Small eye drop makers fill a few thousand bottles a day by hand, and that work is slow and hard to keep clean. They need an eye drop filling, plugging and capping machine with its own bottle unscrambler. One operator tips in loose bottles, dropper tips and caps, and closed bottles go on to the buyer's labeller.

The bottle holds 5 ml. It is 20 mm across and 43 mm high, with a 10 mm neck. The tip's plug is 7 mm across and 8 mm long. The cap is 14 mm across, 23 mm high and closes in two turns.

The machine runs one shift a day and is wiped down with disinfectant. It stands in the buyer's interlocked clean-air enclosure, which also guards it. Whatever touches the liquid must be fit for medicines and easy to clean or replace between batches.

The maker is a small packaging machine shop with sheet metal and general machining. It builds 40 machines a year, cannot pay for moulds or casting patterns, and has one fitter to set each machine.

| Need | Target or limit |
|---|---|
| Output | at least 40 bottles a minute |
| Dose | 5 ml, within 3 % |
| Force to seat a tip | at least 200 N |
| Cap torque | adjustable up to 0.8 N m |
| Floor space | 2,800 x 1,700 mm |
| Height | 1,500 mm |
| Doorway on the way in | 1,300 mm wide |
| Mass | 750 kg |
| Bottle loading height | 1,200 mm at most |
| Labeller's infeed | 870 mm above the floor |
| Supply | 220 V, 50 Hz, single phase, 2 kW; air at 0.5 MPa |
| Works cost | under 16,000 euros |

# The design

**Eleven positions round one wheel**

Each bottle has to be filled, given a tip, pressed, given a cap and screwed shut. With infeed, outfeed and places for sensors I count eleven positions. A straight indexing chain with 77 mm between bottles would span 10 x 77 = 770 mm. It would fit, but it needs a return run and a separate means of locating every bottle. I choose a star wheel with 15 pockets on a 185 mm radius. Ten steps of 24 degrees take a bottle off the conveyor, round the back and onto the conveyor again. The heads and feeders stand beside and behind the wheel and the front stays open to the operator.

The wheel is routed from 20 mm acetal, which needs no mould. Its pockets are 20.5 mm wide, 0.5 mm over the bottle.

**One turn of a camshaft for each bottle**

Four motions must keep step: the index and three lifts. Four servo axes would do it, but the cost aim rules them out. Air cylinders are cheap, but their timing drifts with pressure. I use one 0.75 kW worm geared brake motor, a chain and a 25 mm camshaft. At 1,400 / 30 = 47 rpm a cycle lasts 1.29 s. A bought barrel cam indexer turns the wheel in 120 degrees of cam, or 0.43 s, and locks it for the rest.

The cams lift and springs drive down, so a jammed head meets only a spring and its own weight. Raising all three lifts together takes about 31 + 14 + 11 = 56 N m at the camshaft. The motor gives 110 N m and the torque limiter slips at 100. At that torque the shaft, with 21 mm left under its keyseats, sees about 16 x 100,000 / (π x 21³) = 55 MPa in twist. The chain's pull of 100 / 0.0446 = 2,240 N, 89 mm from one bearing and 200 mm from the other, adds about 150 MPa in bending. Together that is √(150² + 3 x 55²) = 178 MPa, against a C45 yield of at least 305. In normal running 56 N m bends it with 84 MPa, or 168 with a notch factor of 2 at the keyseat, and C45 endures about 220.

A coupling under the wheel lets go at 60 N m. That is 60 / 0.185 = 324 N at a pocket, so it protects the drive but may spoil the bottle.

**Filling**

The nozzles are down for 140 degrees, or 0.5 s. One peristaltic pump at about 0.8 ml a turn would need 5 / 0.8 / 0.5 = 12.5 turns a second, or 750 rpm, and mine reach 600. Two pumps give half a dose each at about 375 rpm. Each hose is clipped straight onto a seamless 316 needle with a 3 mm bore, where the liquid runs at 5 / 0.071 = 70 cm/s. The 32 mm stroke puts the needle 13 mm into the neck and lifts it 19 mm clear.

**Tip and cap on one arm**

Two pick-and-place units would need two lifts. A V-shaped arm on one post does both jobs: while one vacuum head is over its bottle, the other is over its nest. The post makes two strokes a cycle, and a 16 mm air cylinder swings the arm 48 degrees between them.

I don't press with the tip head. It leaves the tip 4 mm proud, and a hollow pin one pocket further on drives it home. The pin is 87.5 mm from the post, where the head is 128 mm away, so the post bends less. The spring gives 2.22 N/mm x 111 mm = 246 N at the bottom, and the slide's weight adds about 60 N. The offset load puts 310 x 87.5 / 172 = 158 N on each acetal bush. At a friction of 0.15 that costs 47 N and leaves about 260 N on the tip. A steel post carries the slide plate under that bottle.

Small cylinders shuttle one tip and one cap at a time from chute to nest. Each gives at most 201 mm² x 0.5 MPa = 100 N, for a piece of no more than 3 g.

**Capping**

The motor sits directly above the spindle. That is tall, with its top at 1,286 mm, but the height limit allows it and it saves a belt drive. At 373 rpm the chuck makes 3.1 turns in its 0.5 s, against the two the thread needs. The motor gives 1.2 N m and a magnetic slip clutch sets the closing torque. The chuck floats 8 mm on a spring to follow the cap down. On a closed cap the spring gives 33 N, and at a friction of 0.6 the insert's cone passes on 0.6 x 33 x 0.0055 / 0.148 = 0.74 N m. That misses 0.8, so a stiffer spring is needed.

A cylinder of 20 mm bore presses a rubber vee on the bottle with about 117 N. With friction of 0.6 on the rubber and 0.2 in the pocket, it holds 166 x 0.01 x 0.6 + 117 x 0.01 x 0.2 = 1.23 N m. A 16 mm bore like the shuttles' would press with 75 N and hold 0.79 N m, which is no margin at full torque and just short of the 0.8 asked. The larger cylinder needs a stand of its own and squeezes the soft bottle half as hard again, so it must be tried on full ones.

**Getting loose parts upright**

Tips and caps come from two bought vibratory drives with our own welded bowls. Selectors in the bowls reject pieces that lie the wrong way.

Bottles 43 mm high would need a larger bowl and drive, so they get a tilted disc with 40 pockets. At 7.5 rpm it offers 300 pockets a minute, so one in six must fill. A spring clutch slips at an estimated 11 to 18 N m, below the gearmotor's 20. The disc has to deliver above the 870 mm conveyor. A hopper 680 mm deep standing above a 900 mm feed point would have its rim near 1,580 mm. I put the hopper low and raise the bottles with a cleated belt, which brings the top to 1,076 mm.

The belt and the conveyor share one type of 90 W worm gearmotor. Its 25 N m is 379 N at the chain's 66 mm radius, far more than the friction of a few kilograms.

**Frame and skins**

A 30 mm steel deck could do without top rails, but it would weigh 305 kg. Against a 12 mm deck on rails that adds about 160 kg and breaks the mass limit. I weld a frame of 304 tube and lay a 12 mm painted mild steel deck on it, under a 1.5 mm 304 worktop. Only the skin meets disinfectant, so the thick plate can be the cheap steel.

At 40 a year nearly everything of ours is sawn, cut and folded from sheet, turned or milled, so shapes stay flat, round or rolled. The exceptions are the coiled springs, the spun cones in the bowls and the twisting chute that stands bottles up, which is printed in PA12. The unscrambler is a separate stand, so each unit passes the doorway.

**Cables, assembly and service**

Control units clip on rails behind the rear door, under a drip roof. Cables for the screen and pumps run inside their posts. The other cables and the air hoses on the deck come up through three raised collars with grommets. Those to the moving heads hang in loops.

The main drive is built on its own plate on the bench and lowered into the frame before the deck goes on. Columns, wheel shaft, conveyor, wheel, feeders and heads follow, then the controls and the unscrambler. Four thumb screws hold the outer guide, but the bottle clamp's yoke lies over it and has to be unscrewed first. A lever opens each pump for a new hose.

**Against the brief**

- Output: the drive gives 47 a minute. To be tested, because the arm and shuttles have only 60 degrees of cam for one of their moves, 0.21 s at that speed and 0.25 s at 40 a minute. The vacuum heads have about 0.05 s at the bottom.
- Dose within 3 %: to be tested.
- Tip force: met by calculation, about 260 N.
- Cap torque: missed by calculation until the chuck's spring is stiffened, since its insert passes on 0.74 N m. Motor and clutch reach 0.8 N m, and the bottle clamp holds 1.23. Whether full bottles stand its 117 N is to be tested.
- Floor space: met, 2,489 x 1,465 mm over the unscrambler's foot pads.
- Height: met, 1,314 mm at the screen.
- Doorway: met, 1,150 mm for the filler and about 890 mm for the unscrambler.
- Mass: met by estimate, between 600 and 680 kg, still to be weighed.
- Loading height: met, 1,076 mm.
- Labeller: height met, with the chain at 870 mm and the end plate 0.4 mm below it. The step onto that plate is to be tested, since the chain's flat slats may touch it as they turn down.
- Liquid path: not fully shown. It is 316 steel and replaceable silicone hose, though each new hose needs a new ear clip at its needle. The hose's certificate for medicines and a way to clean the drilled hose fork are missing.
- Disinfectant: not shown. The worktop is 304, but the arms above the bottles are bare aluminium. The buyer must name the disinfectant before their finish is settled.
- Supply: to be tested. Ratings add up to 1,620 W, but motors draw more than their shaft ratings. The main motor works well below its own. Still to be worked out are the motors' real input and how much of the 0.5 MPa of air the filter regulator loses.
- Works cost: not costed. The single camshaft, the mild steel deck and the absence of moulds serve it. Bought units and shop hours must be priced before release.

The bowl selectors and the sorting disc are the least certain parts. They must be tuned by hand with real tips, caps and bottles. The machine is open and must not run outside its enclosure. The enclosure's door switches therefore plug into a socket on the service panel, which puts them in series with the emergency stop in both channels of the safety relay. With a door open or the plug out, no drive starts. The buyer's switches must have a free contact for each channel. For tuning in the shop the fitter uses a guard with the same switches, on the same socket.

design.py (build123d, millimetres) builds the pieces and their assembly, and ends with product, the parts list, where each made piece names the folder of its shop programs. Its other words: bodies: what moves as one, the first standing still; joins: how the copies of a body hold; joints: a tree, each at 0 in the pose drawn; stops: copies that meet at the end of a range; loops: pins that close a linkage; couples: gears, screws, belts and cables; followers: pushed along until they touch; springs: their two ends; cables: drawn only; order: each copy with the way it comes from, and how far; show: about six seconds of the product at work; pushed: stays until it is moved on; yearly: how many are made in a year; spec: the ratings, loads, sizes and flows of such a product; drives: what moves each axis; tools: tool points with their payload. Part 1 of 6:

FILE: design.py
"""Eye drop filling, plugging and capping machine with its bottle unscrambler."""

from functools import cache
from math import acos, atan2, cos, degrees, hypot, pi, radians, sin, sqrt, tan

from build123d import *


# Stock and standards
SKIN, BOX_T, TUBE_WALL = 1.5, 2, 2
SEAT_OVER = 0.01  # how tight a bearing's rings sit: k5 on the shaft, N7 in the housing
SLIP = 0.03  # how far a shaft is under size where hubs slide on it
PITCH = {3: 0.5, 4: 0.7, 5: 0.8, 6: 1, 8: 1.25, 10: 1.5, 12: 1.75, 16: 2}
CLEAR = {4: 4.5, 5: 5.5, 6: 6.6, 8: 9, 10: 11, 12: 13.5}
KEYS = {25: (8, 7, 28, 4), 20: (6, 6, 25, 3.5)}  # DIN 6885 by shaft: width, height, length, depth in the shaft
RIVET_NUTS, BULGE = {4: (6, 10), 5: (7, 11), 6: (9, 14)}, 1.5  # by thread: hole, length
BEARINGS = {"6005": (25, 32, 47, 12), "6203": (17, 24.4, 40, 12), "6900": (10, 13.8, 22, 6)}

# Cabinet
TOP, TOP_W, TOP_D, TOP_LIP, OVERHANG = 680, 1250, 1150, 50, 30
CAB_W, CAB_D, MID_Y = TOP_W - 2 * OVERHANG, TOP_D - 2 * OVERHANG, TOP_D / 2
FLOOR_GAP, FOOT_T, FOOT_IN = 125, 16, 22
DECK_T = 12
DECK_Z = TOP - SKIN - DECK_T
LEG, RAIL, TOP_RAIL, WALL = 80, 40, 80, 3
LEG_X, LEG_Y, LEG_L = (CAB_W - LEG) / 2, (CAB_D - LEG) / 2, DECK_Z - FLOOR_GAP - FOOT_T
LEG_MID = DECK_Z - LEG_L / 2
LONG, SHORT = CAB_W - 2 * LEG, CAB_D - 2 * LEG
FRONT_RAIL_Y, REAR_RAIL_Y, SIDE_RAIL_X = 80, TOP_D - OVERHANG - SKIN - RAIL / 2, CAB_W / 2 - SKIN - RAIL / 2
LOW_RAIL_Z, TOP_RAIL_Z = FLOOR_GAP + RAIL / 2, DECK_Z - TOP_RAIL / 2
BEARER_X, BEARER_L, BEARER_Y = 360, REAR_RAIL_Y - FRONT_RAIL_Y - RAIL, (REAR_RAIL_Y + FRONT_RAIL_Y) / 2
PANEL_FLANGE, PANEL_HOLE, PANEL_PITCH = 26, 16, 180
DOOR_H = DECK_Z - TOP_RAIL + RAIL - FLOOR_GAP
DOOR_Z, DOOR_PITCH, DECK_PITCH = FLOOR_GAP + DOOR_H / 2, 420, 300
DOOR_HOLES = [(x, y * (DOOR_H - RAIL) / 2) for x in (-DOOR_PITCH, 0, DOOR_PITCH) for y in (-1, 1)]
MAINS_AT, LEAD_AT, ISOLATOR_AT, AIR_AT, AIR_IN, DUMP_AT, DOORS_AT = (-330, -170), (-50, -170), (-330, 110), (-120, 60), (-50, -20), (-200, 130), (60, 130)  # on the service panel
FAN_AT, FAN_PITCH = (0, 130), 105  # on the side door
COLLARS, COLLAR_D, COLLAR_H = [(470, 620), (0, 900), (-290, 385)], 44, 30  # cable ways through the deck

# Bottle: 5 ml dropper bottle, standing on the chain
BOTTLE_D, BOTTLE_H, NECK_D, TIP_H, CAP_D, CAP_H, CLOSED_H = 20, 43, 10, 11, 14, 23, 58
CAP_RIDE = 5  # how much higher a cap sits before its two turns
TIP_PLUG_D, TIP_PLUG_L, TIP_FLANGE_T, SPOUT_D, TIP_PROUD = 7, 8, 1.5, 4.6, 4  # the dropper tip, and how high its head leaves it for the press

# Conveyor
LANE_Y, CHAIN_Z, LANE_W = 290, 870, 21
CONV_L, CONV_W, SIDE_T, SIDE_Z0, SIDE_Z1 = 1590, 76, 3, 702, 864
CONV_OUT = CONV_W / 2 + SIDE_T
HEAD_X, CHAIN_R, SLAT_W, SLAT_T, SLAT_PITCH, KNUCKLE_W, KNUCKLE_T = 715, 66, 63.5, 4, 38.1, 28, 8
HEAD_Z, SPROCKET_R = CHAIN_Z - CHAIN_R, CHAIN_R - SLAT_T - KNUCKLE_T
TOP_TIES, TOP_TIE_Z = [253 * (k - 2.5) for k in range(6)], 838
LOW_TIES, LOW_TIE_Z, TIE_D = [300 * (k - 2) for k in range(5)], 728, 16
STRIP_W, STRIP_H, STRIP_L = 22, 40, 1300
STANDS, STAND, STAND_BOLT, STAND_SIDE, STAND_SIDE_Z = (-535, 205, 535), 40, 20, 12, 711
COVER_X, COVER_ZS, COVER_FLANGE, COVER_SHELF, TAB_Z = 782, (720, 845), 26, 64, 850
DEAD_T, DEAD_NOSE, DEAD_Z, DEAD_BOLT_X, DEAD_BOLT_Y = 0.3, 10, CHAIN_Z - 0.4, 769, 22  # the nose lies this far past the chain's crown
COVER_TOP = DEAD_Z - DEAD_T
BRACKETS = {-1: (-745, -266, 322, 678), 1: (-745, -266, 322, 600)}
BRACKET_ZS, BRACKET_W, BRACKET_H, BRACKET_T = (803, 820), 18, 106, 5
RAIL_H, RAIL_W, GREEN_T, RAIL_ENDS = 21, 24.5, 6, {-1: 168, 1: 228}
GATE_X, GATE_Z, GATE_STROKE, GATE_W, GATE_H, GATE_L, GATE_PLATE = -219, 833, 10, 54, 21, 63, 15
GATE_Y = LANE_Y - CONV_OUT - 1 - GATE_STROKE - GATE_PLATE
GATE_BOLTS, GATE_PORTS, GATE_SHELF, GATE_BOLT_X, GATE_BOLT_Z = [(-22.5, -30), (22.5, -30)], (-10, -45), (60, 70, 30), 12, 814
BLADE_BOLTS, BLADE_Z, BLADE_L, BLADE_W, BLADE_TIP = [(-19, 7.5), (19, 7.5)], CHAIN_Z + 1.5, 51, 54, 2
SHAFT_D, HOLLOW_L, GEAR_HOLES = 20, 98, [(46, 46), (46, -46), (-46, -46)]
PAD_W, PAD_T, WASHER_T = 110, 6, 2

# Star wheel: 15 pockets, one of them due rear
POCKETS, POCKET_R, POCKET_D, WHEEL_R, WHEEL_T, WHEEL_Z = 15, 185, BOTTLE_D + 0.5, 194, 20, 875
STEP = 360 / POCKETS
INFEED = 90 + 5 * STEP
WHEEL_Y, WHEEL_TOP = LANE_Y - POCKET_R * sin(radians(INFEED)), WHEEL_Z + WHEEL_T
FILL_AT, PRESS_AT, CAP_AT, SCREW_AT = (90 + 3 * STEP, 90 + 2 * STEP), 90, 90 - STEP, 90 - 3 * STEP  # the tip goes in one pocket before the press
GUIDE_R, SLIDE_R, SLIDE_T, STANDOFF_R, STANDOFF_AT = 232, 168, 3, 214, (174, 126, 54, 6)
HUB_Z, HUB_BOLT_R, HUB_SPIGOT, COVER_D, COVER_T, COVER_BEVEL = 850, 35, 40, 145, 5, 3
MAIN_D, WHEEL_BOLT_R, FLANGE_T, SHAFT_Z0, SHAFT_Z1 = 25, 45, 12, 465, 890
SHIM, DOWEL_D = 1, 10
RAIL_Z = WHEEL_TOP - RAIL_H / 2
WAIT_X = -sqrt((POCKET_R + BOTTLE_D) ** 2 - (WHEEL_Y - LANE_Y) ** 2)  # where a passing bottle pushes the head of the queue back to
FINGER_X = round(WAIT_X - 1.5 * BOTTLE_D + BLADE_TIP / 2)  # the gate's finger: between the second and the third waiting bottle
QUEUE_X = round(WAIT_X + 2 - 16 * BOTTLE_D)  # the queue sensor: on the neck of the seventeenth waiting bottle

PLATE_Z, PLATE_T, PLATE_X, PLATE_Y, PLATE_BOLT_YS = FLOOR_GAP + RAIL, 10, (-420, 490), (120, 730), (145, 705)
BED_Z = PLATE_Z + PLATE_T
PEDESTAL_H, PILLOW_H, PILLOW_PITCH, PILLOW_SCREW, PILLOW_XS = 50, 36.5, 105, 15.8, (-220, 385)  # UCP205
TURRET_R, ROLLER_D, BARREL_R, BARREL_CORE, ROLLER_LOW = 70, 14, 50, 36, 39
CAM_Y, CAM_Z = WHEEL_Y - TURRET_R * cos(radians(STEP / 2)), BED_Z + PEDESTAL_H + PILLOW_H
CAMSHAFT_X, INDEX_MOVE = (-285, 478), (235, 355)
INDEXER_FEET = [(x, y) for x in (-75, 75) for y in (-145, 110)]
INDEXER_H, COUPLING_Z, TRIP_Z, TRIP_Y, TRIP_FOOT, TRIP_BOLTS = 185, 389, 465, 74, 32, [(-8, 5), (8, 5)]
TRIP_SWITCH_Z = TRIP_Z - 2.5  # on the lower edge of the coupling's ring, which lifts away from it
ENCODER_BOLT, ENCODER_FOOT, ENCODER_FOOT_Z = 30, 20, 25
CHAIN_X, DRIVE_Y, TOOTH_R, TEETH = 185, CAM_Y + 22 * 12.7, 41.5, 22  # 08B chain of 66 links
MOTOR_X = 262
MOTOR_FEET = [(x, y) for x in (-42, 42) for y in (-80, 64)]
CAM_R, CAM_T, CAM_HUB, CAM_HUB_D, FOLLOWER_D = 75, 12, 20, 50, 26
LEVER_IN, LEVER_T, LEVER_H, PIN_D, PIN_L, PIN_THREAD, PIN_THREAD_L = 150, 12, 32, 16, 25, 12, 18
LEVER_Y, LEVER_Z = CAM_Y - LEVER_IN, CAM_Z + CAM_R + FOLLOWER_D / 2
PIVOT_T, PIVOT_W, PIVOT_BOLT = 25, 60, 18
YOKE_L, YOKE_T, GUIDE_X, GUIDE_D, GUIDE_Z, ROD_Z = 125, 18, 75, 16, 415, 455
YOKE_Z, TAPPET_X, TAPPET_HEAD = 460, YOKE_L + 11, 7.5
LIFT_TIMING = [(5, 50, 190, 235)]  # cam degrees: starts down, is down, starts up, is up
TRANSFER_TIMING = [(5, 40, 55, 90), (150, 185, 200, 235)]

# Lifts: nozzles, transfer arm, capper
STROKE, ROD_D, CAPPER_R = 32, 30, 330  # stroke
CAPPER_X, ROD_Y = CAPPER_R * cos(radians(SCREW_AT)), WHEEL_Y + CAPPER_R * sin(radians(SCREW_AT))
RODS, ROD_TOPS = [(-268, ROD_Y), (0, 655), (CAPPER_X, ROD_Y)], (1045, 1126, 1222)
COLUMN_H, COLUMN_BOLT_R, BUSH_D, BUSH_L, BUSH_HEAD, BUSH_H = 175, 39, 36, 28, 60, 25
SPRING_D, SPRING_WIRE, SPRING_FREE, SPRING_COILS = 44, 3.5, 270, 16
PRESS_WIRE, PRESS_FREE, PRESS_COILS = 4, 320, 18  # 250 N at the bottom of the stroke, 310 N with the slide's weight
SPRING_L = TOP - BUSH_H - YOKE_Z - YOKE_T
ARM_T, CLAMP_W, CLAMP_L, CLAMP_BOLT, SLIT = 16, 50, 35, 24, 5

# Heads
NOZZLE_ARM_Z, NOZZLE_Z, NEEDLE_Z, NOZZLE_D, NEEDLE_D, NEEDLE_WALL, NEEDLE_TOP, NOZZLE_EDGE = 998, 986, 932, 10, 4, 0.5, 1034, 15
SWING, SWING_HUB_Z, SWING_ARM_Z, SWING_T, SWING_R, SWING_TAIL = 48, 935, 984, 20, 37, 160
STUD_BODY, STUD_EYE, STUD_IN, SWING_NOSE, STOP_L = 19.5, 10, 12, 108, 9
HEAD_EDGE, TIP_HEAD_D, CAP_HEAD_D, TIP_HEAD_Z, CAP_HEAD_Z, HEAD_TOP = 17, 14, 20, 947 + TIP_PROUD, 952 + CAP_RIDE, 1066
PRESS_D, PRESS_Z, PRESS_TOP, PRESS_EDGE = 8, 946.6, 1060, 12
BRACKET_Z = SWING_ARM_Z + SWING_T + 0.3
CAPPER_Z, CAPPER_T, JACK_X, LOW_CLAMP_Z, PILLAR_H, MOTOR_OFF, MOTOR_BOLT = 1085, 18, 48, 1040, 53, 15, 33
SPINDLE_X, SPINDLE_D, HOUSING_Z, HOUSING_D = POCKET_R - CAPPER_R, 10, 1056, 28
CHUCK_Z, CHUCK_H, SPINDLE_Z, SPINDLE_TOP, CHUCK_PIN_Z = 948, 68, 972, 1122, 978
FLOAT, CHUCK_SEAT, CHUCK_SPRING_L, CHUCK_SPRING_FREE, CHUCK_SPRING_D, CHUCK_WIRE, CHUCK_COILS = 8, 42, 24, 33, 13.2, 1.4, 7  # 27 to 52 N
PIN_SLOT, PIN_SEAT, CHUCK_BORE, INSERT_H = (FLOAT + 4.06, 4.2), 3.97, 14, 16  # the 4 mm pin is pressed into a hole reamed 5/32 inch
NEST_D, NEST_Z, NEST_TOP, NEST_BOLT, SHUTTLE_W, SHUTTLE_STROKE, SHUTTLE_L = 110, 891, 913, 19, 24, 35, 68
SLIDER_Z, CYLINDER_Z, CYLINDER_BOLT, TOOL_T, TOOL_BOLT = 896, 874, 11, 10, 7
RIDE_ZS = (CHAIN_Z + BOTTLE_H + TIP_PROUD, CHAIN_Z + CLOSED_H - CAP_H + CAP_RIDE)  # the levels at which flange and rim reach their shuttles
POCKET_Y, POCKET_DS, POCKET_ZS, SHUTTLE_TOPS, NOTCH_W = 5, (7.5, CAP_D + 0.5), (RIDE_ZS[0] - TIP_PLUG_L - 1, RIDE_ZS[1]), (RIDE_ZS[0], 920), 21  # tip, cap
PEG_D, PEG_R = 4, 12  # two dowels locate each stand on the deck
GRIP_STROKE, GRIP_GAP, GRIP_R, GRIP_T, GRIP_NOSE = 10, 7, 400, 5, 30
GRIP_BORE, GRIP_SPREAD = 20, 2.5  # the larger bore moves the cylinder's walls, guides and screws out by this much
GRIP_GUIDE_R, GRIP_GUIDE_D, HOLD_Z, HOLD_T, HOLD_R = 222, 10, CHAIN_Z + 34, 3, POCKET_R + CAP_D / 2 + 0.6
POST, SENSOR_Z, CAP_SENSOR_Z, SENSOR_PITCH = 16, 906, 928, 1  # barrel sensors have the fine thread of IEC 60947-5-2

# Feeders
BOWL_Y, BOWL_RS, BOWL_H, BOWL_T, BOWL_FLOOR, BOWL_WRAP = 870, (160, 150), 170, 2, 4, 359.9  # pairs are for tips and caps; angles are about each bowl's axis
FEEDER_H, FEEDER_BOLT_R, RISER_H = 160, 100, 50
CONE_R, CONE_FLAT, CONE_H = 124, 15, 12
BOWL_BOLT_R, BOWL_BOLT_COUNT, FEEDER_TOP_T = 85, 8, 14  # a ring of screws under the cone passes the drive's twist to the bowl
TRACK_W, TRACK_T, TRACK_TURNS, TRACK_SUNK, TRACK_ATS, TRACK_TOPS = 20, 3, 2, 18, (60, -90), (150, 136)  # a track rises out of the floor over TRACK_SUNK degrees
CHUTE_RS, CHUTE_STEP, CHUTE_AIR = (151.5, 160.5), 0.3, 1.5  # each joint steps down, and a chute stands clear of its shaking bowl
CHUTE_GAPS, CHUTE_WALLS, CHUTE_SINKS = (TIP_PLUG_D + 0.6, CAP_D + 1), (TIP_PLUG_L + 0.5, CAP_H + 0.6 + BOX_T), (TIP_PLUG_L + 0.5, 0)  # tips hang by their flange between the cheeks, caps stand on the floor
SELECTOR_W, SELECTOR_LEAD, SELECTOR_GAP, GAUGE_SLOT, STAY_AT, STAY_W, JET_AT = 9.5, 5, 12, SPOUT_D + 0.6, 16, 5, 35
GAUGE_Z, DISCHARGE_L, STAY_YS, SILL_Z = TRACK_TOPS[0] - TIP_PLUG_L - 1, 63, (26, 58), 124
PAN_AT, PAN_OFF, PAN_R, PAN_Z, PAN_H = 50, 62, 156, 45, 65
OUTER_OFF, OUTER_R, OUTER_Z, OUTER_H, OUTER_START = 25, 195, 112, 30, -100
CROSS_L, CROSS_H, CAP_LEDGE, KEEPER_UP, KEEPER_GAP = 95, 18, 1.2, 17, CAP_D + 0.5
EXIT_ZS = (GAUGE_Z + TIP_PLUG_L - CHUTE_STEP, OUTER_Z + BOWL_T)
BOWL_WAYS = ([(-30, 0, SILL_Z, BOWL_H)], [(-90.5, -55, TRACK_TOPS[1] - BOWL_T, 163), (102, 129, PAN_Z + BOWL_T, 74)])  # through each wall: degrees from and to, heights from and to
CHUTE_YS, CHUTE_POST_Y, CHUTE_POST_W, CHUTE_POST_TOP, CHUTE_BOLT_ZS = (BOWL_Y - DISCHARGE_L - CHUTE_AIR, BOWL_Y - CHUTE_AIR), 720, 36, 905, (872, 893)
CHUTE_CORNERS, CREST_R, SAG_RS, CHUTE_SKIRT = ((22, 122), (56, 174)), 44, (44, 120), 4  # in the wide bend caps touch at their rims, not their tops
TIP_COVER = CHUTE_WALLS[0] + TIP_H + 0.6 + BOX_T  # so low that one flange cannot ride over the next

# Screen, pumps, tray
POST_D, POST_FLANGE, POST_FLANGE_T, POST_BOLT, WAY_D = 50, 76, 6, 29, 24
SCREEN_X, SCREEN_BOX, SCREEN_Z = -451, (226, 238, 90), 1076
BEZEL, BEZEL_UP, SCREEN_CUT, SCREEN_BOLTS, BUTTON_X, BUTTON_DOWN = (196, 146), 28, (168, 126), (91, 55), 59, 96
PUMP_X, PUMP_Y, PUMP_BOX, PUMP_Z, PUMP_UPS, PUMP_BOLT = -416, 555, (148, 340, 130), 932, (78, -106), 38
PUMP_ROLLER_R, PUMP_ROLLER_D, PUMP_GAP = 21, 12, 2.7  # the gap shuts a hose with 1.6 mm walls
BACK_FLANGE, BACK_HOLE, BACK_END, BASE_T, PUMP_WAY = 22, 13, 40, 4, 40
SUPPLY_AT, SUPPLY_FOOT = (-530, 760), 22
TRAY, TRAY_AT, TRAY_WALL, TRAY_WELL, TRAY_WELL_X = (230, 135, 60), (-295, 100), 14, 130, 23

# Unscrambler
U_X, U_Y, U_W, U_D, U_TOP, U_TUBE, U_WALL, U_Z = -1335, 815, 660, 1250, 1072, 40, 2, 131
U_BED, U_SHORT, U_LONG = U_Z + U_TUBE, U_W - 2 * U_TUBE, U_D - 2 * U_TUBE
U_OPEN = U_TOP - U_TUBE - U_BED
U_MID, LEDGE_W, LEDGE_T, U_HOLE_IN = U_BED + U_OPEN / 2, 25, 5, 20
U_BEARERS = (385, 580, 800, 1070)
DISC_Y, DISC_Z, DISC_TILT, DISC_R, DISC_T, DISC_UP, DISC_POCKETS, DISC_POCKET_R = 420, 690, 30, 262, 10, 6, 40, 250
TOOTH_UP, RAMP_SLOPE, RAMP_R, RAMP_ROUND, RIM_R = 5, 30, 243, 3, 247  # the ramp on each tooth of the disc
DRUM_R, DRUM_H, DRUM_BACK, DRUM_WINDOW, CHEEK_X, CHEEK_T, DISC_BOLT = 270, 200, 5, (102, 126, 50), 150, 4, 37
STRIPPER_Y, STRIPPER_L, STRIPPER_T, STRIPPER_H, STRIPPER_XS, CLAMP_H = 238, 142, 10, 32, (-30, -115), 53
DISC_SPIGOT_L, CLAMP_AIR, SLIP_WASHER_T = 54, 1, 2
SLIP_SPRING_D, SLIP_WIRE, SLIP_FREE, SLIP_COILS = 55, 7, 55, 2.5  # the disc slips below its gearhead's 20 N m
SLIP_SPRING_L, CLAMP_Z = DISC_SPIGOT_L - DISC_T - SLIP_WASHER_T, DISC_UP + DISC_T + CLAMP_AIR
LIFT_HEAD, LIFT_TAIL, PULLEY_R, PULLEY_L, BELT_W, BELT_T, CLEAT_H, LIFT_W = (700, 900), (1000, 330), 40, 210, 240, 3, 25, 246
DRUM_WRAP, BOOT_R, BOOT_WRAP, HOPPER_Y, HOPPER_Z = 359.95, 72, 150, 837, 1045
BED_END, LEVEL_AT, LEVEL_ARM = 60, (U_X - LIFT_W / 2 - SIDE_T - 15, 622, 830), (30, 80, 5)
PULLEY_SCREWS = (30 - PULLEY_L / 2, PULLEY_L / 2 - 30)
BRIDGE_X, BRIDGE_W, BRIDGE_H, CHUTE_X, SOCKET_L = -1065, 26, 38, STRIPPER_L + 1, 20
BRACKET_X, SOCKET_BOLTS, SOCKET_FOOT = 38, [(31, -25), (45, -25)], 6  # from the start of the bridge
CONTROL, CONTROL_Y, CONTROL_Z, CONTROL_BOLTS, U_GLAND = (145, 95), 375, 650, (66, 30), (440, 262)

E_Y, E_W, E_H, E_FLANGE, E_FOOT, DIN_L, DIN_ZS, DIN_BOLT = 977, 800, 400, 30, 18, 740, (480, 290), 360
MODULES = {  # name: rail, middle, width, height, depth
    "Breaker": (0, -334, 36, 85, 70), "Contactor": (0, -290, 45, 80, 85), "Second contactor": (0, -243, 45, 80, 85), "Safety relay": (0, -205, 23, 100, 110), "Power supply": (0, -150, 63, 125, 113),
    "PLC": (0, 0, 175, 100, 81), "Terminal row": (0, 220, 220, 55, 45), "Inverter": (1, -290, 90, 150, 125), "Fuse row": (1, 315, 62, 70, 60)}
ROOF_D, ROOF_FLANGE, ROOF_BOLT, ROOF_DOWN = 135, 21, 380, 13
ROOF_STAY_L, ROOF_STAYS = DECK_Z - TOP_RAIL - PLATE_Z - E_H, [(s * ROOF_BOLT, REAR_RAIL_Y - E_Y - ROOF_D / 2) for s in (-1, 1)]
TWINS = {"Stepper driver": (1, (-200, -150), 34, 118, 76), "Speed controller": (1, (-70, 10), 60, 100, 100), "Bowl controller": (1, (120, 230), 90, 130, 110)}
LANE_R, LANE_PITCH, GROMMET_T = 13.5, 30, 6  # cables pass each collar on a circle
GROMMETS = {"Right grommet": (7, 0, 7, 4, 3, 4, 4, 4, 7, 4, 3, 4), "Rear grommet": (0, 0, 4, 0, 6, 0, 7, 0, 4, 3, 4, 6), "Left grommet": (0, 4, 3, 4, 0, 4, 0, 4, 0, 6, 0, 6)}  # cable size in each lane
WIRE_Z, RISER_Y, DUCT_Z = 392, 948, 630
EARTH_AT, DECK_EARTH, CHEEK_EARTH, INLET_EARTH = (378, 215), (450, 1020), (0, -130), (-250, -110)
MANIFOLD_AT, MANIFOLD_L, MANIFOLD_BOLT, EJECTORS, EJECTOR_BOLT = (-190, 660), 200, 92, [(-290, 560), (-250, 560)], 22

X, Y, Z = Vector(1, 0, 0), Vector(0, 1, 0), Vector(0, 0, 1)
CUT = Mode.SUBTRACT
QUAD = [(-1, -1), (1, -1), (1, 1), (-1, 1)]


def polar(r, angle, centre=(0, 0)):
    return (centre[0] + r * cos(radians(angle)), centre[1] + r * sin(radians(angle)))


def ring(r, count, start=45, centre=(0, 0)):
    return [polar(r, start + 360 * k / count, centre) for k in range(count)]


def corners(a, b=None, centre=(0, 0)):
    return [(centre[0] + i * a, centre[1] + j * (b or a)) for i, j in QUAD]


def level(points, z):
    return [(x, y, z) for x, y in points]


def station(angle, r=POCKET_R):
    return polar(r, angle, (0, WHEEL_Y))


def bearing_seat(number):
    _, _, outside, width = BEARINGS[number]
    return outside - SEAT_OVER, width


def on(point, way=Z, x=None):
    """A place with its own z along way."""
    return Location(Plane(Vector(point), x_dir=x, z_dir=way))


# Places that follow from the sizes
NOZZLES = [(station(a)[0] - RODS[0][0], station(a)[1] - RODS[0][1]) for a in FILL_AT]
SWING_L = hypot(station(CAP_AT)[0], station(CAP_AT)[1] - RODS[1][1])
CAP_ARM = degrees(atan2(station(CAP_AT)[1] - RODS[1][1], station(CAP_AT)[0]))
TIP_ARM = 180 - CAP_ARM - SWING
NEST_X, NEST_Y = polar(SWING_L, CAP_ARM + SWING, RODS[1])
CRANK = polar(SWING_R, -SWING / 2)
SWING_STROKE, EYE_Z = -2 * CRANK[1], (SWING_HUB_Z + SWING_ARM_Z) / 2
PRESS_L = RODS[1][1] - station(PRESS_AT)[1]
FEED_X = NEST_X + SHUTTLE_STROKE
SHUTTLE_Y = NEST_Y - POCKET_Y
CHUTE_LS = [y - SHUTTLE_Y - SHUTTLE_W / 2 - 0.5 for y in CHUTE_YS]
CHUTE_POSTS = [(s * (FEED_X + (POST - gap) / 2), CHUTE_POST_Y) for s, gap in zip((-1, 1), CHUTE_GAPS)]
GRIP_GUIDE_Y = (GRIP_NOSE + GRIP_GUIDE_D) / 2 + 0.2
GRIP_GUIDES = [polar(s * GRIP_GUIDE_Y, SCREW_AT + 90, polar(GRIP_GUIDE_R, SCREW_AT)) for s in (-1, 1)]
BOWL_XS, BOWL_ZS = [s * (FEED_X + r) for s, r in zip((-1, 1), CHUTE_RS)], (TOP + FEEDER_H, TOP + FEEDER_H + RISER_H)
TRACK_RS, TRACK_RISES = [r - BOWL_T - TRACK_W / 2 for r in BOWL_RS], [top + CHUTE_STEP - BOWL_FLOOR + 0.1 for top in TRACK_TOPS]
PAN_START = ((BOWL_RS[1] + 4) ** 2 - PAN_R ** 2 + PAN_OFF ** 2) / (2 * PAN_OFF)  # where the pan's wall comes within 4 of the bowl
PAN_WRAP, OUTER_WRAP = 2 * degrees(acos((PAN_START - PAN_OFF) / PAN_R)), 180 - OUTER_START
CYLINDER_MID = 22
CYLINDER_STANDS = [(s * (FEED_X + SHUTTLE_L + CYLINDER_MID), SHUTTLE_Y) for s in (-1, 1)] + [station(SCREW_AT, GRIP_R + CYLINDER_MID)]
SENSORS = [(*station(INFEED - STEP, 265), INFEED - STEP), (QUEUE_X, 352, 90), (450, 352, 90), (*station(CAP_AT - STEP, 265), CAP_AT - STEP)]  # first pocket, queue, outfeed, cap
CAM_XS = [x + YOKE_L + 1 for x, _ in RODS]
KEY_XS = [x + (CAM_T + CAM_HUB) / 2 for x in CAM_XS] + [0, CHAIN_X + 10]
LIFT_SLOPE = degrees(atan2(LIFT_HEAD[1] - LIFT_TAIL[1], LIFT_HEAD[0] - LIFT_TAIL[0]))
LIFT_L = hypot(LIFT_HEAD[1] - LIFT_TAIL[1], LIFT_HEAD[0] - LIFT_TAIL[0])
THROAT = polar(BOOT_R, LIFT_SLOPE - 90, LIFT_TAIL)
THROAT_TOP = THROAT[1] + (HOPPER_Y - THROAT[0]) * sin(radians(LIFT_SLOPE)) / cos(radians(LIFT_SLOPE))
DISC_AXIS, DISC_UPHILL = Vector(0, *polar(1, DISC_TILT)), Vector(0, *polar(1, DISC_TILT + 90))
DISC = on((U_X, DISC_Y, DISC_Z), DISC_AXIS, -X)
COVER_OUT = CONV_L / 2 + 2 * BOX_T
SCREEN_POST, PUMP_POST = (SCREEN_X, FRONT_RAIL_Y), (PUMP_X, PUMP_Y)
FEEDER_BOLTS = [ring(FEEDER_BOLT_R, 3, -90, (x, BOWL_Y)) for x in BOWL_XS]  # none of them over the electrical plate
BOWL_BOLTS = ring(BOWL_BOLT_R, BOWL_BOLT_COUNT, 0)
DECK_BOLTS = [(x, y) for x in (-DECK_PITCH, DECK_PITCH) for y in (FRONT_RAIL_Y, REAR_RAIL_Y)] + corners(SIDE_RAIL_X, DECK_PITCH, (0, MID_Y))
SKIN_BOLTS = corners(570, 528, (0, MID_Y))
COLUMN_BOLTS = [p for rod_at in RODS for p in ring(COLUMN_BOLT_R, 4, 45, rod_at)]
FLANGE_BOLTS = ring(WHEEL_BOLT_R, 4, 45, (0, WHEEL_Y))
POST_BOLTS = corners(POST_BOLT, centre=SCREEN_POST) + corners(POST_BOLT, centre=PUMP_POST)
GUIDE_PINS = [(x + GUIDE_X, y) for x, y in RODS]
STANDOFFS = [station(a, STANDOFF_R) for a in STANDOFF_AT]
STAND_BOLTS = [(x, LANE_Y + s * STAND_BOLT) for x in STANDS for s in (-1, 1)]
PEGGED = CYLINDER_STANDS + [(s * NEST_X, SHUTTLE_Y) for s in (-1, 1)] + CHUTE_POSTS
PEGS = [polar(s * PEG_R, angle, p) for p, angle in zip(PEGGED, (0, 0, SCREW_AT, 0, 0, 90, 90)) for s in (-1, 1)]
UNDER_BOLTS = STANDOFFS + PEGGED + [s[:2] for s in SENSORS] + [station(PRESS_AT)]
THROUGH_BOLTS = UNDER_BOLTS + STAND_BOLTS + GUIDE_PINS + FEEDER_BOLTS[0] + FEEDER_BOLTS[1] + [SUPPLY_AT]
DECK_WAYS = [((0, WHEEL_Y), 56), *((p, BUSH_HEAD + 1) for p in RODS), (SCREEN_POST, WAY_D), (PUMP_POST, PUMP_WAY), *((p, COLLAR_D - 6) for p in COLLARS)]
PLATE_BOLTS = [(s * BEARER_X, y) for s in (-1, 1) for y in PLATE_BOLT_YS]
PIVOT_XS = [x + YOKE_L - (LEVER_T + PIN_L + PIVOT_T) / 2 for x, _ in RODS]
PIVOT_BOLTS = [(x, LEVER_Y + s * PIVOT_BOLT) for x in PIVOT_XS for s in (-1, 1)]
PILLOW_BOLTS = [(x, CAM_Y + s * PILLOW_PITCH / 2) for x in PILLOW_XS for s in (-1, 1)]
UNIT_BOLTS = [(x, WHEEL_Y + y) for x, y in INDEXER_FEET] + [(MOTOR_X + x, DRIVE_Y + y) for x, y in MOTOR_FEET]
AIR_BOLTS = [(MANIFOLD_AT[0] + s * MANIFOLD_BOLT, MANIFOLD_AT[1]) for s in (-1, 1)] + [(x, y + s * EJECTOR_BOLT) for x, y in EJECTORS for s in (-1, 1)]


# Features, used inside a BuildPart
def block(x0, x1, y0, y1, z0, z1, mode=Mode.ADD):
    with Locations(((x0 + x1) / 2, (y0 + y1) / 2, (z0 + z1) / 2)):
        Box(abs(x1 - x0), abs(y1 - y0), abs(z1 - z0), mode=mode)


def boss(d, points, way, length, mode=Mode.ADD):
    with Locations(*[on(p, way) for p in points]):
        Cylinder(d / 2, length, align=(Align.CENTER, Align.CENTER, Align.MIN), mode=mode)


def holes(d, points, way, depth):
    """A hole at a thread's major diameter is tapped."""
    boss(d, points, way, depth, CUT)


def tapped(d, points, way, depth):
    """Blind threads, drilled three pitches deeper."""
    holes(d, points, way, depth)
    holes(round(d - PITCH[d] + 0.001, 1), points, way, depth + 3 * PITCH[d])


def nut_holes(d, points, way, depth):
    """For rivet nuts of this thread."""
    holes(RIVET_NUTS[d][0], points, way, depth)


def countersunk(d, points, way, depth):
    """For ISO 10642 heads."""
    with Locations(*[on(p, -way) for p in points]):
        CounterSinkHole(CLEAR[d] / 2, 1.12 * d, depth, 90)


def keyseat(d, places):
    """DIN 6885 seats on the +y side of a shaft along z."""
    width, _, length, depth = KEYS[d]
    with BuildSketch(Plane.ZX.offset(d / 2 - depth)) as seat:
        with Locations(*[(z, 0) for z in places]):
            SlotOverall(length, width)
    extrude(seat.sketch, depth + 1, mode=CUT)


def keyed_bore(d, z0, z1):
    """A bore along z with its DIN 6885 keyway toward +y."""
    width, height, _, depth = KEYS[d]
    holes(d, [(0, 0, z0)], Z, z1 - z0)
    block(-width / 2, width / 2, 0, d / 2 - depth + height + 0.3, z0, z1, CUT)


def split_clamp(t):
    """The bore on a lift rod, slit toward -x and drawn shut by an M6 screw."""
    holes(ROD_D, [(0, 0, 0)], Z, t)
    block(-CLAMP_L, 0, -SLIT / 2, SLIT / 2, 0, t, CUT)
    holes(CLEAR[6], [(-CLAMP_BOLT, -CLAMP_W / 2, t / 2)], Y, CLAMP_W / 2)
    holes(6, [(-CLAMP_BOLT, 0, t / 2)], Y, CLAMP_W / 2)


def flange(a, b, t, leg, angle=90, radius=None, wing=0):
    """Bends a leg up from the edge a to b of a sheet on z = 0, which lies to the edge's left. wing widens the leg into a box's corners."""
    a, b, r = Vector(a), Vector(b), radius or t
    along = (b - a).normalized()
    section = Plane(a, x_dir=along.cross(Z), z_dir=-along)
    inner, outer = polar(r, angle - 90, (0, r + t)), polar(r + t, angle - 90, (0, r + t))
    with BuildSketch(section) as bend:
        with BuildLine():
            RadiusArc((0, 0), outer, -r - t)
            Line(outer, inner)
            RadiusArc(inner, (0, t), r)
            Line((0, t), (0, 0))
        make_face()
    extrude(bend.sketch, (b - a).length, dir=along)
    with BuildSketch(section.offset(wing)) as straight:
        Polygon(outer, polar(leg, angle, outer), polar(leg, angle, inner), inner, align=None)
    extrude(straight.sketch, (b - a).length + 2 * wing, dir=along)


def pan(w, h, t, front=0, right=0, rear=0, left=0):
    """A sheet w by h overall, with flanges of these outside heights."""
    x0, x1, y0, y1 = -w / 2 + 2 * t * bool(left), w / 2 - 2 * t * bool(right), -h / 2 + 2 * t * bool(front), h / 2 - 2 * t * bool(rear)
    block(x0, x1, y0, y1, 0, t)
    edge = [(x0, y0), (x1, y0), (x1, y1), (x0, y1), (x0, y0)]
    for a, b, high in zip(edge, edge[1:], (front, right, rear, left)):
        if high:
            flange(a, b, t, high - 2 * t, wing=(t - 0.2) * all((front, right, rear, left)))


# Sketches
def outline(points, r=0, plane=Plane.XY):
    with BuildSketch(plane) as sketch:
        with BuildLine():
            FilletPolyline(*points, radius=r, close=True) if r else Polyline(*points, close=True)
        make_face()
    return sketch.sketch


def clamp_outline(*rest):
    return outline([(-CLAMP_L, CLAMP_W / 2), (-CLAMP_L, -CLAMP_W / 2), *rest], 5)


def slot(length, width, at=(0, 0), angle=0, plane=Plane.XY):
    with BuildSketch(plane) as sketch:
        with Locations(at):
            SlotOverall(length, width, rotation=angle)
    return sketch.sketch


def oblong(w, h, r, at=(0, 0), plane=Plane.XY):
    with BuildSketch(plane) as sketch:
        with Locations(at):
            RectangleRounded(w, h, r)
    return sketch.sketch


def hexagon(flats, z=0):
    with BuildSketch(Plane.XY.offset(z)) as sketch:
        RegularPolygon(flats / 2, 6, major_radius=False)
    return sketch.sketch


def box_section(w, h, wall, plane=Plane.XY):
    with BuildSketch(plane) as sketch:
        RectangleRounded(w, h, wall + 1)
        RectangleRounded(w - 2 * wall, h - 2 * wall, 1, mode=CUT)
    return sketch.sketch


def turned(outside, inside=(), edge=0.5):
    """Half the section of a turned piece, from z = 0 up: steps of (diameter, length). Outer edges and the mouths of bores are chamfered."""
    def steps(rows):
        ends = [sum(length for _, length in rows[:k]) for k in range(len(rows) + 1)]
        return [Vector(d / 2, z) for k, (d, _) in enumerate(rows) for z in ends[k:k + 2]]

    out = steps(outside)
    rim, points = out + steps(inside or [(0, out[-1].Y)])[::-1], []
    for k, here in enumerate(rim):
        before, after = rim[k - 1] - here, rim[(k + 1) % len(rim)] - here
        exposed = k < len(out) or k in (len(out), len(rim) - 1) and here.X > 3.9
        if edge and exposed and after.cross(before).Z > 0 and min(before.length, after.length) > 2.4 * edge:
            points += [here + before.normalized() * edge, here + after.normalized() * edge]
        else:
            points.append(here)
    return outline(points, plane=Plane.XZ)


def arc_wall(r, t, angle):
    """The section of a rolled wall of outer radius r, symmetric about +x."""
    with BuildSketch() as sketch:
        with BuildLine():
            outer, inner = CenterArc((0, 0), r, -angle / 2, angle), CenterArc((0, 0), r - t, -angle / 2, angle)
            Line(outer @ 0, inner @ 0)
            Line(outer @ 1, inner @ 1)
        make_face()
    return sketch.sketch


def horseshoe(inner, outer, front):
    with BuildSketch() as sketch:
        Circle(outer)
        Circle(inner, mode=CUT)
        with Locations((0, front - outer)):
            Rectangle(3 * outer, 2 * outer, mode=CUT)
    return sketch.sketch


def pocket_wheel(r, count, pitch_r, pocket, start, flare):
    """A disc with rim pockets whose mouths open by flare on each side."""
    flank = [polar(pocket / 2, s * (90 + flare), (pitch_r, 0)) for s in (-1, 1)]
    with BuildSketch() as one:
        with Locations((pitch_r, 0)):
            Circle(pocket / 2)
        Polygon(flank[0], polar(25, -flare, flank[0]), polar(25, flare, flank[1]), flank[1], align=None)
    with BuildSketch() as sketch:
        Circle(r)
        with PolarLocations(0, count, start):
            add(one.sketch, mode=CUT)
    return sketch.sketch


def ease(angle, start, end):
    """Harmonic motion from 0 to 1."""
    return (1 - cos(pi * min(max((angle - start) / (end - start), 0), 1))) / 2


# Cabinet
def make_leg():
    with BuildPart() as part:
        extrude(box_section(LEG, LEG, WALL), LEG_L / 2, both=True)
        nut_holes(5, [(LEG / 2, PANEL_HOLE - LEG / 2, k * PANEL_PITCH) for k in (-1, 0, 1)], -X, WALL)
    return part.part


def make_foot_plate():
    with BuildPart() as part:
        bar(LEG, LEG, FOOT_T)
        holes(16, [(FOOT_IN, FOOT_IN, 0)], Z, FOOT_T)
    return part.part


def cabinet_rail(length, height, way=None):
    """Along x, with the door's side toward +y."""
    with BuildPart() as part:
        extrude(box_section(RAIL, height, WALL, Plane.YZ), length / 2, both=True)
        nut_holes(5, [(k * DOOR_PITCH, RAIL / 2, (RAIL - height) / 2) for k in (-1, 0, 1)], -Y, WALL)
        if height == TOP_RAIL:
            nut_holes(6, [(s * DECK_PITCH, 0, height / 2) for s in (-1, 1)], -Z, WALL)
        if way:
            holes(WAY_D, [(way, 0, height / 2)], -Z, height)
            nut_holes(5, [(x, 0, -height / 2) for x, _ in ROOF_STAYS], Z, WALL)
    return part.part


def make_long_top_rail():
    return cabinet_rail(LONG, TOP_RAIL, -SCREEN_X)


def make_side_top_rail():
    return cabinet_rail(SHORT, TOP_RAIL)


def make_long_low_rail():
    return cabinet_rail(LONG, RAIL)


def make_side_low_rail():
    return cabinet_rail(SHORT, RAIL)


def make_bearer():
    with BuildPart() as part:
        extrude(box_section(RAIL, RAIL, WALL, Plane.XZ), BEARER_L / 2, both=True)
        nut_holes(6, [(0, y - BEARER_Y, RAIL / 2) for y in (*PLATE_BOLT_YS, E_Y - E_FOOT)], -Z, WALL)
    return part.part


def make_floor_sheet():
    """Closes the cabinet from below, notched for the legs, with a drain in each bay."""
    x, y0, y1, a, b = SIDE_RAIL_X + 10, OVERHANG + 3 - MID_Y, REAR_RAIL_Y + 10 - MID_Y, LONG / 2 - 3, SHORT / 2 - 3
    with BuildPart() as part:
        extrude(outline([(-a, y0), (a, y0), (a, -b), (x, -b), (x, b), (a, b), (a, y1), (-a, y1), (-a, b), (-x, b), (-x, -b), (-a, -b)], 2), SKIN)
        holes(10, [(k * DOOR_PITCH, b, 0) for k in (-1, 0, 1)], Z, SKIN)
    return part.part


def make_deck():
    with BuildPart() as part:
        extrude(oblong(CAB_W, CAB_D, WALL + 1, (0, MID_Y)), DECK_T)
        for at, d in DECK_WAYS:
            holes(d, level([at], 0), Z, DECK_T)
        holes(CLEAR[8], level(THROUGH_BOLTS, 0), Z, DECK_T)
        for d, points in ((PEG_D, PEGS), (5, SKIN_BOLTS), (6, COLUMN_BOLTS), (8, FLANGE_BOLTS + POST_BOLTS)):
            holes(d, level(points, 0), Z, DECK_T)
        holes(CLEAR[6], level([DECK_EARTH], 0), Z, DECK_T)
        countersunk(6, level(DECK_BOLTS, DECK_T), -Z, DECK_T)
    return part.part


def make_worktop():
    """Face down, as it is bent. It is bedded on the deck, and every foot and screw head on it, in neutral silicone."""
    def under(points):
        return [(-x, y - MID_Y, 0) for x, y in points]

    with BuildPart() as part:
        pan(TOP_W, TOP_D, SKIN, *[TOP_LIP] * 4)
        for at, d in DECK_WAYS:
            holes(d, under([at]), Z, SKIN)
        for d, points in ((PEG_D, PEGS), (5, SKIN_BOLTS), (6, COLUMN_BOLTS), (5, [DECK_EARTH]), (8, FLANGE_BOLTS + POST_BOLTS + THROUGH_BOLTS)):
            holes(d + 1.5 if d < 6 else d + 2, under(points), Z, SKIN)
    return part.part


def plain_tube(d, wall, length):
    with BuildPart() as part:
        with BuildSketch():
            Circle(d / 2)
            Circle(d / 2 - wall, mode=CUT)
        extrude(amount=length)
    return part.part


def make_cable_collar():
    return plain_tube(COLLAR_D, TUBE_WALL, COLLAR_H)


def make_front_panel():
    with BuildPart() as part:
        pan(LONG, DECK_Z - FLOOR_GAP - 2, SKIN, right=PANEL_FLANGE, left=PANEL_FLANGE)
        holes(CLEAR[5], [(-LONG / 2, k * PANEL_PITCH - FOOT_T / 2 - 1, PANEL_HOLE) for k in (-1, 0, 1)], X, LONG)
    return part.part


def door(width, round_holes=(), vents=()):
    with BuildPart() as part:
        extrude(oblong(width - 2, DOOR_H, 2), SKIN)
        holes(CLEAR[5], level(DOOR_HOLES, 0), Z, SKIN)
        for d, points in round_holes:
            holes(d, level(points, 0), Z, SKIN)
        for length, at in vents:
            extrude(slot(length, 6, at), SKIN, mode=CUT)
    return part.part


def make_rear_door():
    return door(LONG, vents=[(120, (x, -180 + 14 * k)) for x in (-300, 300) for k in range(6)])


def make_side_door():
    return door(SHORT, [(CLEAR[4], corners(FAN_PITCH / 2, centre=FAN_AT))], [(88, (FAN_AT[0], FAN_AT[1] + 12 * k)) for k in range(-4, 5)])


def make_service_panel():
    return door(SHORT, [(16.5, [MAINS_AT, LEAD_AT, AIR_IN, DUMP_AT, DOORS_AT]), (22.5, [ISOLATOR_AT]), (CLEAR[6], [INLET_EARTH]), (CLEAR[4], [(AIR_AT[0] + s * 14, AIR_AT[1]) for s in (-1, 1)])])


def make_electrical_plate():
    with BuildPart() as part:
        pan(E_W, E_H, BOX_T, front=E_FLANGE, right=E_FLANGE, left=E_FLANGE)
        extrude(slot(DIN_L - 40, 36, (0, WIRE_Z - PLATE_Z - E_H / 2)), BOX_T, mode=CUT)
        holes(CLEAR[6], [(s * BEARER_X, -E_H / 2, E_FOOT) for s in (-1, 1)], Y, BOX_T)
        holes(CLEAR[6], [(EARTH_AT[0], EARTH_AT[1] - PLATE_Z - E_H / 2, 0)], Z, BOX_T)
        nut_holes(5, [(s * DIN_BOLT, z - PLATE_Z - E_H / 2, 0) for s in (-1, 1) for z in DIN_ZS], Z, BOX_T)
        nut_holes(5, [(s * ROOF_BOLT, E_H / 2 - ROOF_DOWN, 0) for s in (-1, 1)], Z, BOX_T)
    return part.part


def make_drip_roof():
    """Keeps spills off the electrical gear. Face down, as it is bent."""
    with BuildPart() as part:
        pan(E_W, ROOF_D, SKIN, front=ROOF_FLANGE)
        holes(CLEAR[5], [(s * ROOF_BOLT, -ROOF_D / 2, ROOF_DOWN) for s in (-1, 1)], Y, SKIN)
        holes(CLEAR[5], level(ROOF_STAYS, 0), Z, SKIN)
    return part.part


def make_roof_stay():
    """Ties the drip roof, and with it the top of the electrical plate, to the rear top rail."""
    return sleeve(TIE_D, CLEAR[5], ROOF_STAY_L)


# Main drive
def make_drive_plate():
    with BuildPart() as part:
        extrude(outline([(PLATE_X[i > 0], PLATE_Y[j > 0]) for i, j in QUAD], 10), PLATE_T)
        extrude(oblong(130, 300, 20, (-320, 330)), PLATE_T, mode=CUT)
        extrude(oblong(230, 160, 20, (45, 610)), PLATE_T, mode=CUT)
        for d, points in ((CLEAR[6], PLATE_BOLTS), (CLEAR[8], PIVOT_BOLTS), (10, PILLOW_BOLTS), (8, UNIT_BOLTS), (5, AIR_BOLTS)):
            holes(d, level(points, 0), Z, PLATE_T)
    return part.part


def keyed_shaft(d, steps, keys):
    with BuildPart() as part:
        revolve(turned(steps, edge=0.8), Axis.Z)
        keyseat(d, keys)
    return part.part


def make_camshaft():
    return keyed_shaft(MAIN_D, [(MAIN_D, CAMSHAFT_X[1] - CAMSHAFT_X[0])], [x - CAMSHAFT_X[0] for x in KEY_XS])


def disc_cam(timing, rod_y):
    """The roller is at +y when the cam stands at 0."""
    lift, pitch_r = STROKE * LEVER_IN / (rod_y - LEVER_Y), CAM_R + FOLLOWER_D / 2

    def centre(angle):
        return Vector(polar(pitch_r - lift * sum(ease(angle, a, b) - ease(angle, c, d) for a, b, c, d in timing), 90 - angle))

    def track(angle):
        return centre(angle) + (centre(angle + 0.01) - centre(angle - 0.01)).normalized().cross(Z) * FOLLOWER_D / 2

    marks = [a for lobe in timing for a in lobe] + [timing[0][0] + 360]
    with BuildPart() as part:
        with BuildSketch():
            with BuildLine():
                for k, (a, b) in enumerate(zip(marks, marks[1:])):
                    points = [track(a + (b - a) * i / 12) for i in range(13)]
                    ThreePointArc(*points[::6]) if k % 2 else Spline(*points, tangents=[polar(1, -a), polar(1, -b)])
            make_face()
        extrude(amount=CAM_T)
        boss(CAM_HUB_D, [(0, 0, CAM_T)], Z, CAM_HUB)
        keyed_bore(MAIN_D, 0, CAM_T + CAM_HUB)
        holes(6, [(0, CAM_HUB_D / 2, CAM_T + CAM_HUB / 2)], -Y, CAM_HUB_D / 2)
    return part.part


def make_lift_cam():
    return disc_cam(LIFT_TIMING, ROD_Y)


def make_transfer_cam():
    return disc_cam(TRANSFER_TIMING, RODS[1][1])


def lever(length):
    with BuildPart() as part:
        extrude(slot(length + LEVER_H, LEVER_H, (length / 2, 0)), LEVER_T)
        holes(PIN_D + 4, [(0, 0, 0)], Z, LEVER_T)
        holes(10, [(LEVER_IN, 0, 0), (length, 0, 0)], Z, LEVER_T)
    return part.part


def make_short_lever():
    return lever(ROD_Y - LEVER_Y)


def make_long_lever():
    return lever(RODS[1][1] - LEVER_Y)


def bar(w, h, length):
    with BuildSketch() as section:
        Rectangle(w, h)
    extrude(section.sketch, length)


def make_pivot_stand():
    with BuildPart() as part:
        bar(PIVOT_T, PIVOT_W, LEVER_Z - BED_Z + 20)
        holes(PIN_THREAD, [(PIVOT_T / 2, 0, LEVER_Z - BED_Z)], -X, PIVOT_T)
        tapped(8, [(0, s * PIVOT_BOLT, 0) for s in (-1, 1)], Z, 18)
    return part.part


def make_pedestal():
    with BuildPart() as part:
        block(-20, 20, -70, 70, 0, PEDESTAL_H)
        holes(CLEAR[10], [(0, s * PILLOW_PITCH / 2, 0) for s in (-1, 1)], Z, PEDESTAL_H)
        tapped(5, [(-20, s * ENCODER_FOOT, ENCODER_FOOT_Z) for s in (-1, 1)], X, 12)
    return part.part


def make_encoder_plate():
    """About the camshaft, y up. Thin, so that it follows the shaft's run-out."""
    foot = BED_Z + ENCODER_FOOT_Z - CAM_Z
    with BuildPart() as part:
        extrude(outline([(-40, foot - 12), (40, foot - 12), (40, 25), (-40, 25)], 5), SKIN)
        holes(MAIN_D + 5, [(0, 0, 0)], Z, SKIN)
        holes(CLEAR[4], [(s * ENCODER_BOLT, 0, 0) for s in (-1, 1)], Z, SKIN)
        holes(CLEAR[5], [(s * ENCODER_FOOT, foot, 0) for s in (-1, 1)], Z, SKIN)
    return part.part


def make_trip_bracket():
    height = TRIP_SWITCH_Z - BED_Z - INDEXER_H
    with BuildPart() as part:
        pan(32, TRIP_FOOT, SIDE_T, front=height + 14)
        holes(CLEAR[5], level(TRIP_BOLTS, 0), Z, SIDE_T)
        holes(8.5, [(0, -TRIP_FOOT / 2, height)], Y, SIDE_T)
    return part.part


# Lifts
def make_lift_column():
    with BuildPart() as part:
        revolve(turned([(94, FLANGE_T), (50, COLUMN_H - FLANGE_T)], [(BUSH_D, BUSH_L + 2), (34, COLUMN_H - 2 * BUSH_L - 4), (BUSH_D, BUSH_L + 2)]), Axis.Z)
        holes(CLEAR[6], level(ring(COLUMN_BOLT_R, 4), 0), Z, FLANGE_T)
        holes(5, [(0, 25, COLUMN_H - BUSH_L / 2)], -Y, 25)
    return part.part

def make_rod_bush():
    with BuildPart() as part:
        revolve(turned([(BUSH_D + 0.08, BUSH_L), (BUSH_HEAD, BUSH_H)], [(ROD_D + 0.15, BUSH_L + BUSH_H)], 1), Axis.Z)
        holes(CLEAR[5], [(0, BUSH_D, BUSH_L / 2)], -Y, BUSH_D)  # for the screw that keeps the upper bush in
    return part.part


def round_bar(d, length, edge=1):
    with BuildPart() as part:
        revolve(turned([(d, length)], edge=edge), Axis.Z)
    return part.part


def make_nozzle_rod():
    return round_bar(ROD_D, ROD_TOPS[0] - ROD_Z)


def make_transfer_rod():
    return round_bar(ROD_D, ROD_TOPS[1] - ROD_Z)


def make_capper_rod():
    return round_bar(ROD_D, ROD_TOPS[2] - ROD_Z)


def pillar(d, length, low=None, high=None):
    """Round bar with a thread in one end or both."""
    with BuildPart() as part:
        revolve(turned([(d, length)]), Axis.Z)
        for thread, z, way in ((low, 0, Z), (high, length, -Z)):
            if thread:
                tapped(thread, [(0, 0, z)], way, 2 * thread + 2)
    return part.part


def make_guide_pin():
    return pillar(GUIDE_D - 0.08, DECK_Z - GUIDE_Z, high=8)


def make_lift_spring():
    return plain_tube(SPRING_D, SPRING_WIRE, SPRING_L)


def make_press_spring():
    return plain_tube(SPRING_D, PRESS_WIRE, SPRING_L)


def make_yoke():
    with BuildPart() as part:
        extrude(clamp_outline((25, -CLAMP_W / 2), (TAPPET_X + 15, -16), (TAPPET_X + 15, 16), (25, CLAMP_W / 2)), YOKE_T)
        split_clamp(YOKE_T)
        holes(GUIDE_D + 4, [(GUIDE_X, 0, 0)], Z, YOKE_T)
        holes(12, [(TAPPET_X, 0, 0)], Z, YOKE_T)
    return part.part


# Star wheel
def make_wheel_column():
    (seat, width), height = bearing_seat("6005"), HUB_Z - SHIM - TOP
    with BuildPart() as part:
        revolve(turned([(108, FLANGE_T), (66, height - FLANGE_T)], [(seat, width), (40, height - 2 * width), (seat, width)]), Axis.Z)
        holes(CLEAR[8], level(ring(WHEEL_BOLT_R, 4), 0), Z, FLANGE_T)
    return part.part


def wheel_shaft_steps():
    """Each bearing is tight only on its own seat, against the collar between them."""
    width, top = BEARINGS["6005"][3], HUB_Z - SHIM
    return [(MAIN_D - SLIP, TOP - SHAFT_Z0), (MAIN_D + SEAT_OVER, width), (30, top - TOP - 2 * width), (MAIN_D + SEAT_OVER, width), (MAIN_D - SLIP, SHAFT_Z1 - top)]


def make_wheel_shaft():
    return keyed_shaft(MAIN_D, wheel_shaft_steps(), [HUB_Z + 20 - SHAFT_Z0])


def make_wheel_hub():
    seat, top = WHEEL_Z - HUB_Z, WHEEL_TOP - HUB_Z - 2
    with BuildPart() as part:
        revolve(turned([(36, 3), (96, seat - 3), (HUB_SPIGOT - 0.05, top - seat)], [(MAIN_D, top)]), Axis.Z)
        keyed_bore(MAIN_D, 0, top)
        holes(6, level(ring(HUB_BOLT_R, 4), seat), -Z, seat)
        holes(DOWEL_D, [(HUB_BOLT_R, 0, seat)], -Z, seat)
        holes(8, [(0, 48, 14)], -Y, 48)
    return part.part


def make_star_wheel():
    with BuildPart() as part:
        extrude(pocket_wheel(WHEEL_R, POCKETS, POCKET_R, POCKET_D, 90, 30), WHEEL_T)
        holes(HUB_SPIGOT, [(0, 0, 0)], Z, WHEEL_T)
        holes(42, level(ring(117, 5, 0), 0), Z, WHEEL_T)
        holes(CLEAR[6], level(ring(HUB_BOLT_R, 4), 0), Z, WHEEL_T)
        holes(DOWEL_D, [(HUB_BOLT_R, 0, 0)], Z, WHEEL_T)
    return part.part


def make_hub_cover():
    with BuildPart() as part:
        revolve(outline([(0, 0), (COVER_D / 2, 0), (COVER_D / 2, COVER_T - COVER_BEVEL), (COVER_D / 2 - COVER_BEVEL, COVER_T), (0, COVER_T)], plane=Plane.XZ), Axis.Z)
        holes(CLEAR[6], level(ring(HUB_BOLT_R, 4), 0), Z, COVER_T)
    return part.part


def make_slide_plate():
    with BuildPart() as part:
        extrude(horseshoe(SLIDE_R, GUIDE_R, LANE_Y + SLAT_W / 2 + 1 - WHEEL_Y), SLIDE_T)
        holes(CLEAR[6], [(*polar(STANDOFF_R, a), 0) for a in STANDOFF_AT], Z, SLIDE_T)
    return part.part


def make_outer_guide():
    with BuildPart() as part:
        extrude(horseshoe(POCKET_R + POCKET_D / 2, GUIDE_R, LANE_Y + LANE_W / 2 - WHEEL_Y), WHEEL_T)
        holes(5, level(GRIP_GUIDES, 0), Z, WHEEL_T)
        holes(CLEAR[6], [(*polar(STANDOFF_R, a), 0) for a in STANDOFF_AT], Z, WHEEL_T)
    return part.part


def make_guide_standoff():
    return pillar(20, CHAIN_Z - SLIDE_T - TOP, 8, 6)


def make_anvil_post():
    """Carries the slide plate under the pressing pin."""
    return pillar(20, CHAIN_Z - SLIDE_T - TOP, 8)


def sleeve(d, bore, length):
    with BuildPart() as part:
        revolve(turned([(d, length)], [(bore, length)]), Axis.Z)
    return part.part


def make_guide_spacer():
    return sleeve(20, CLEAR[6], WHEEL_Z - CHAIN_Z)
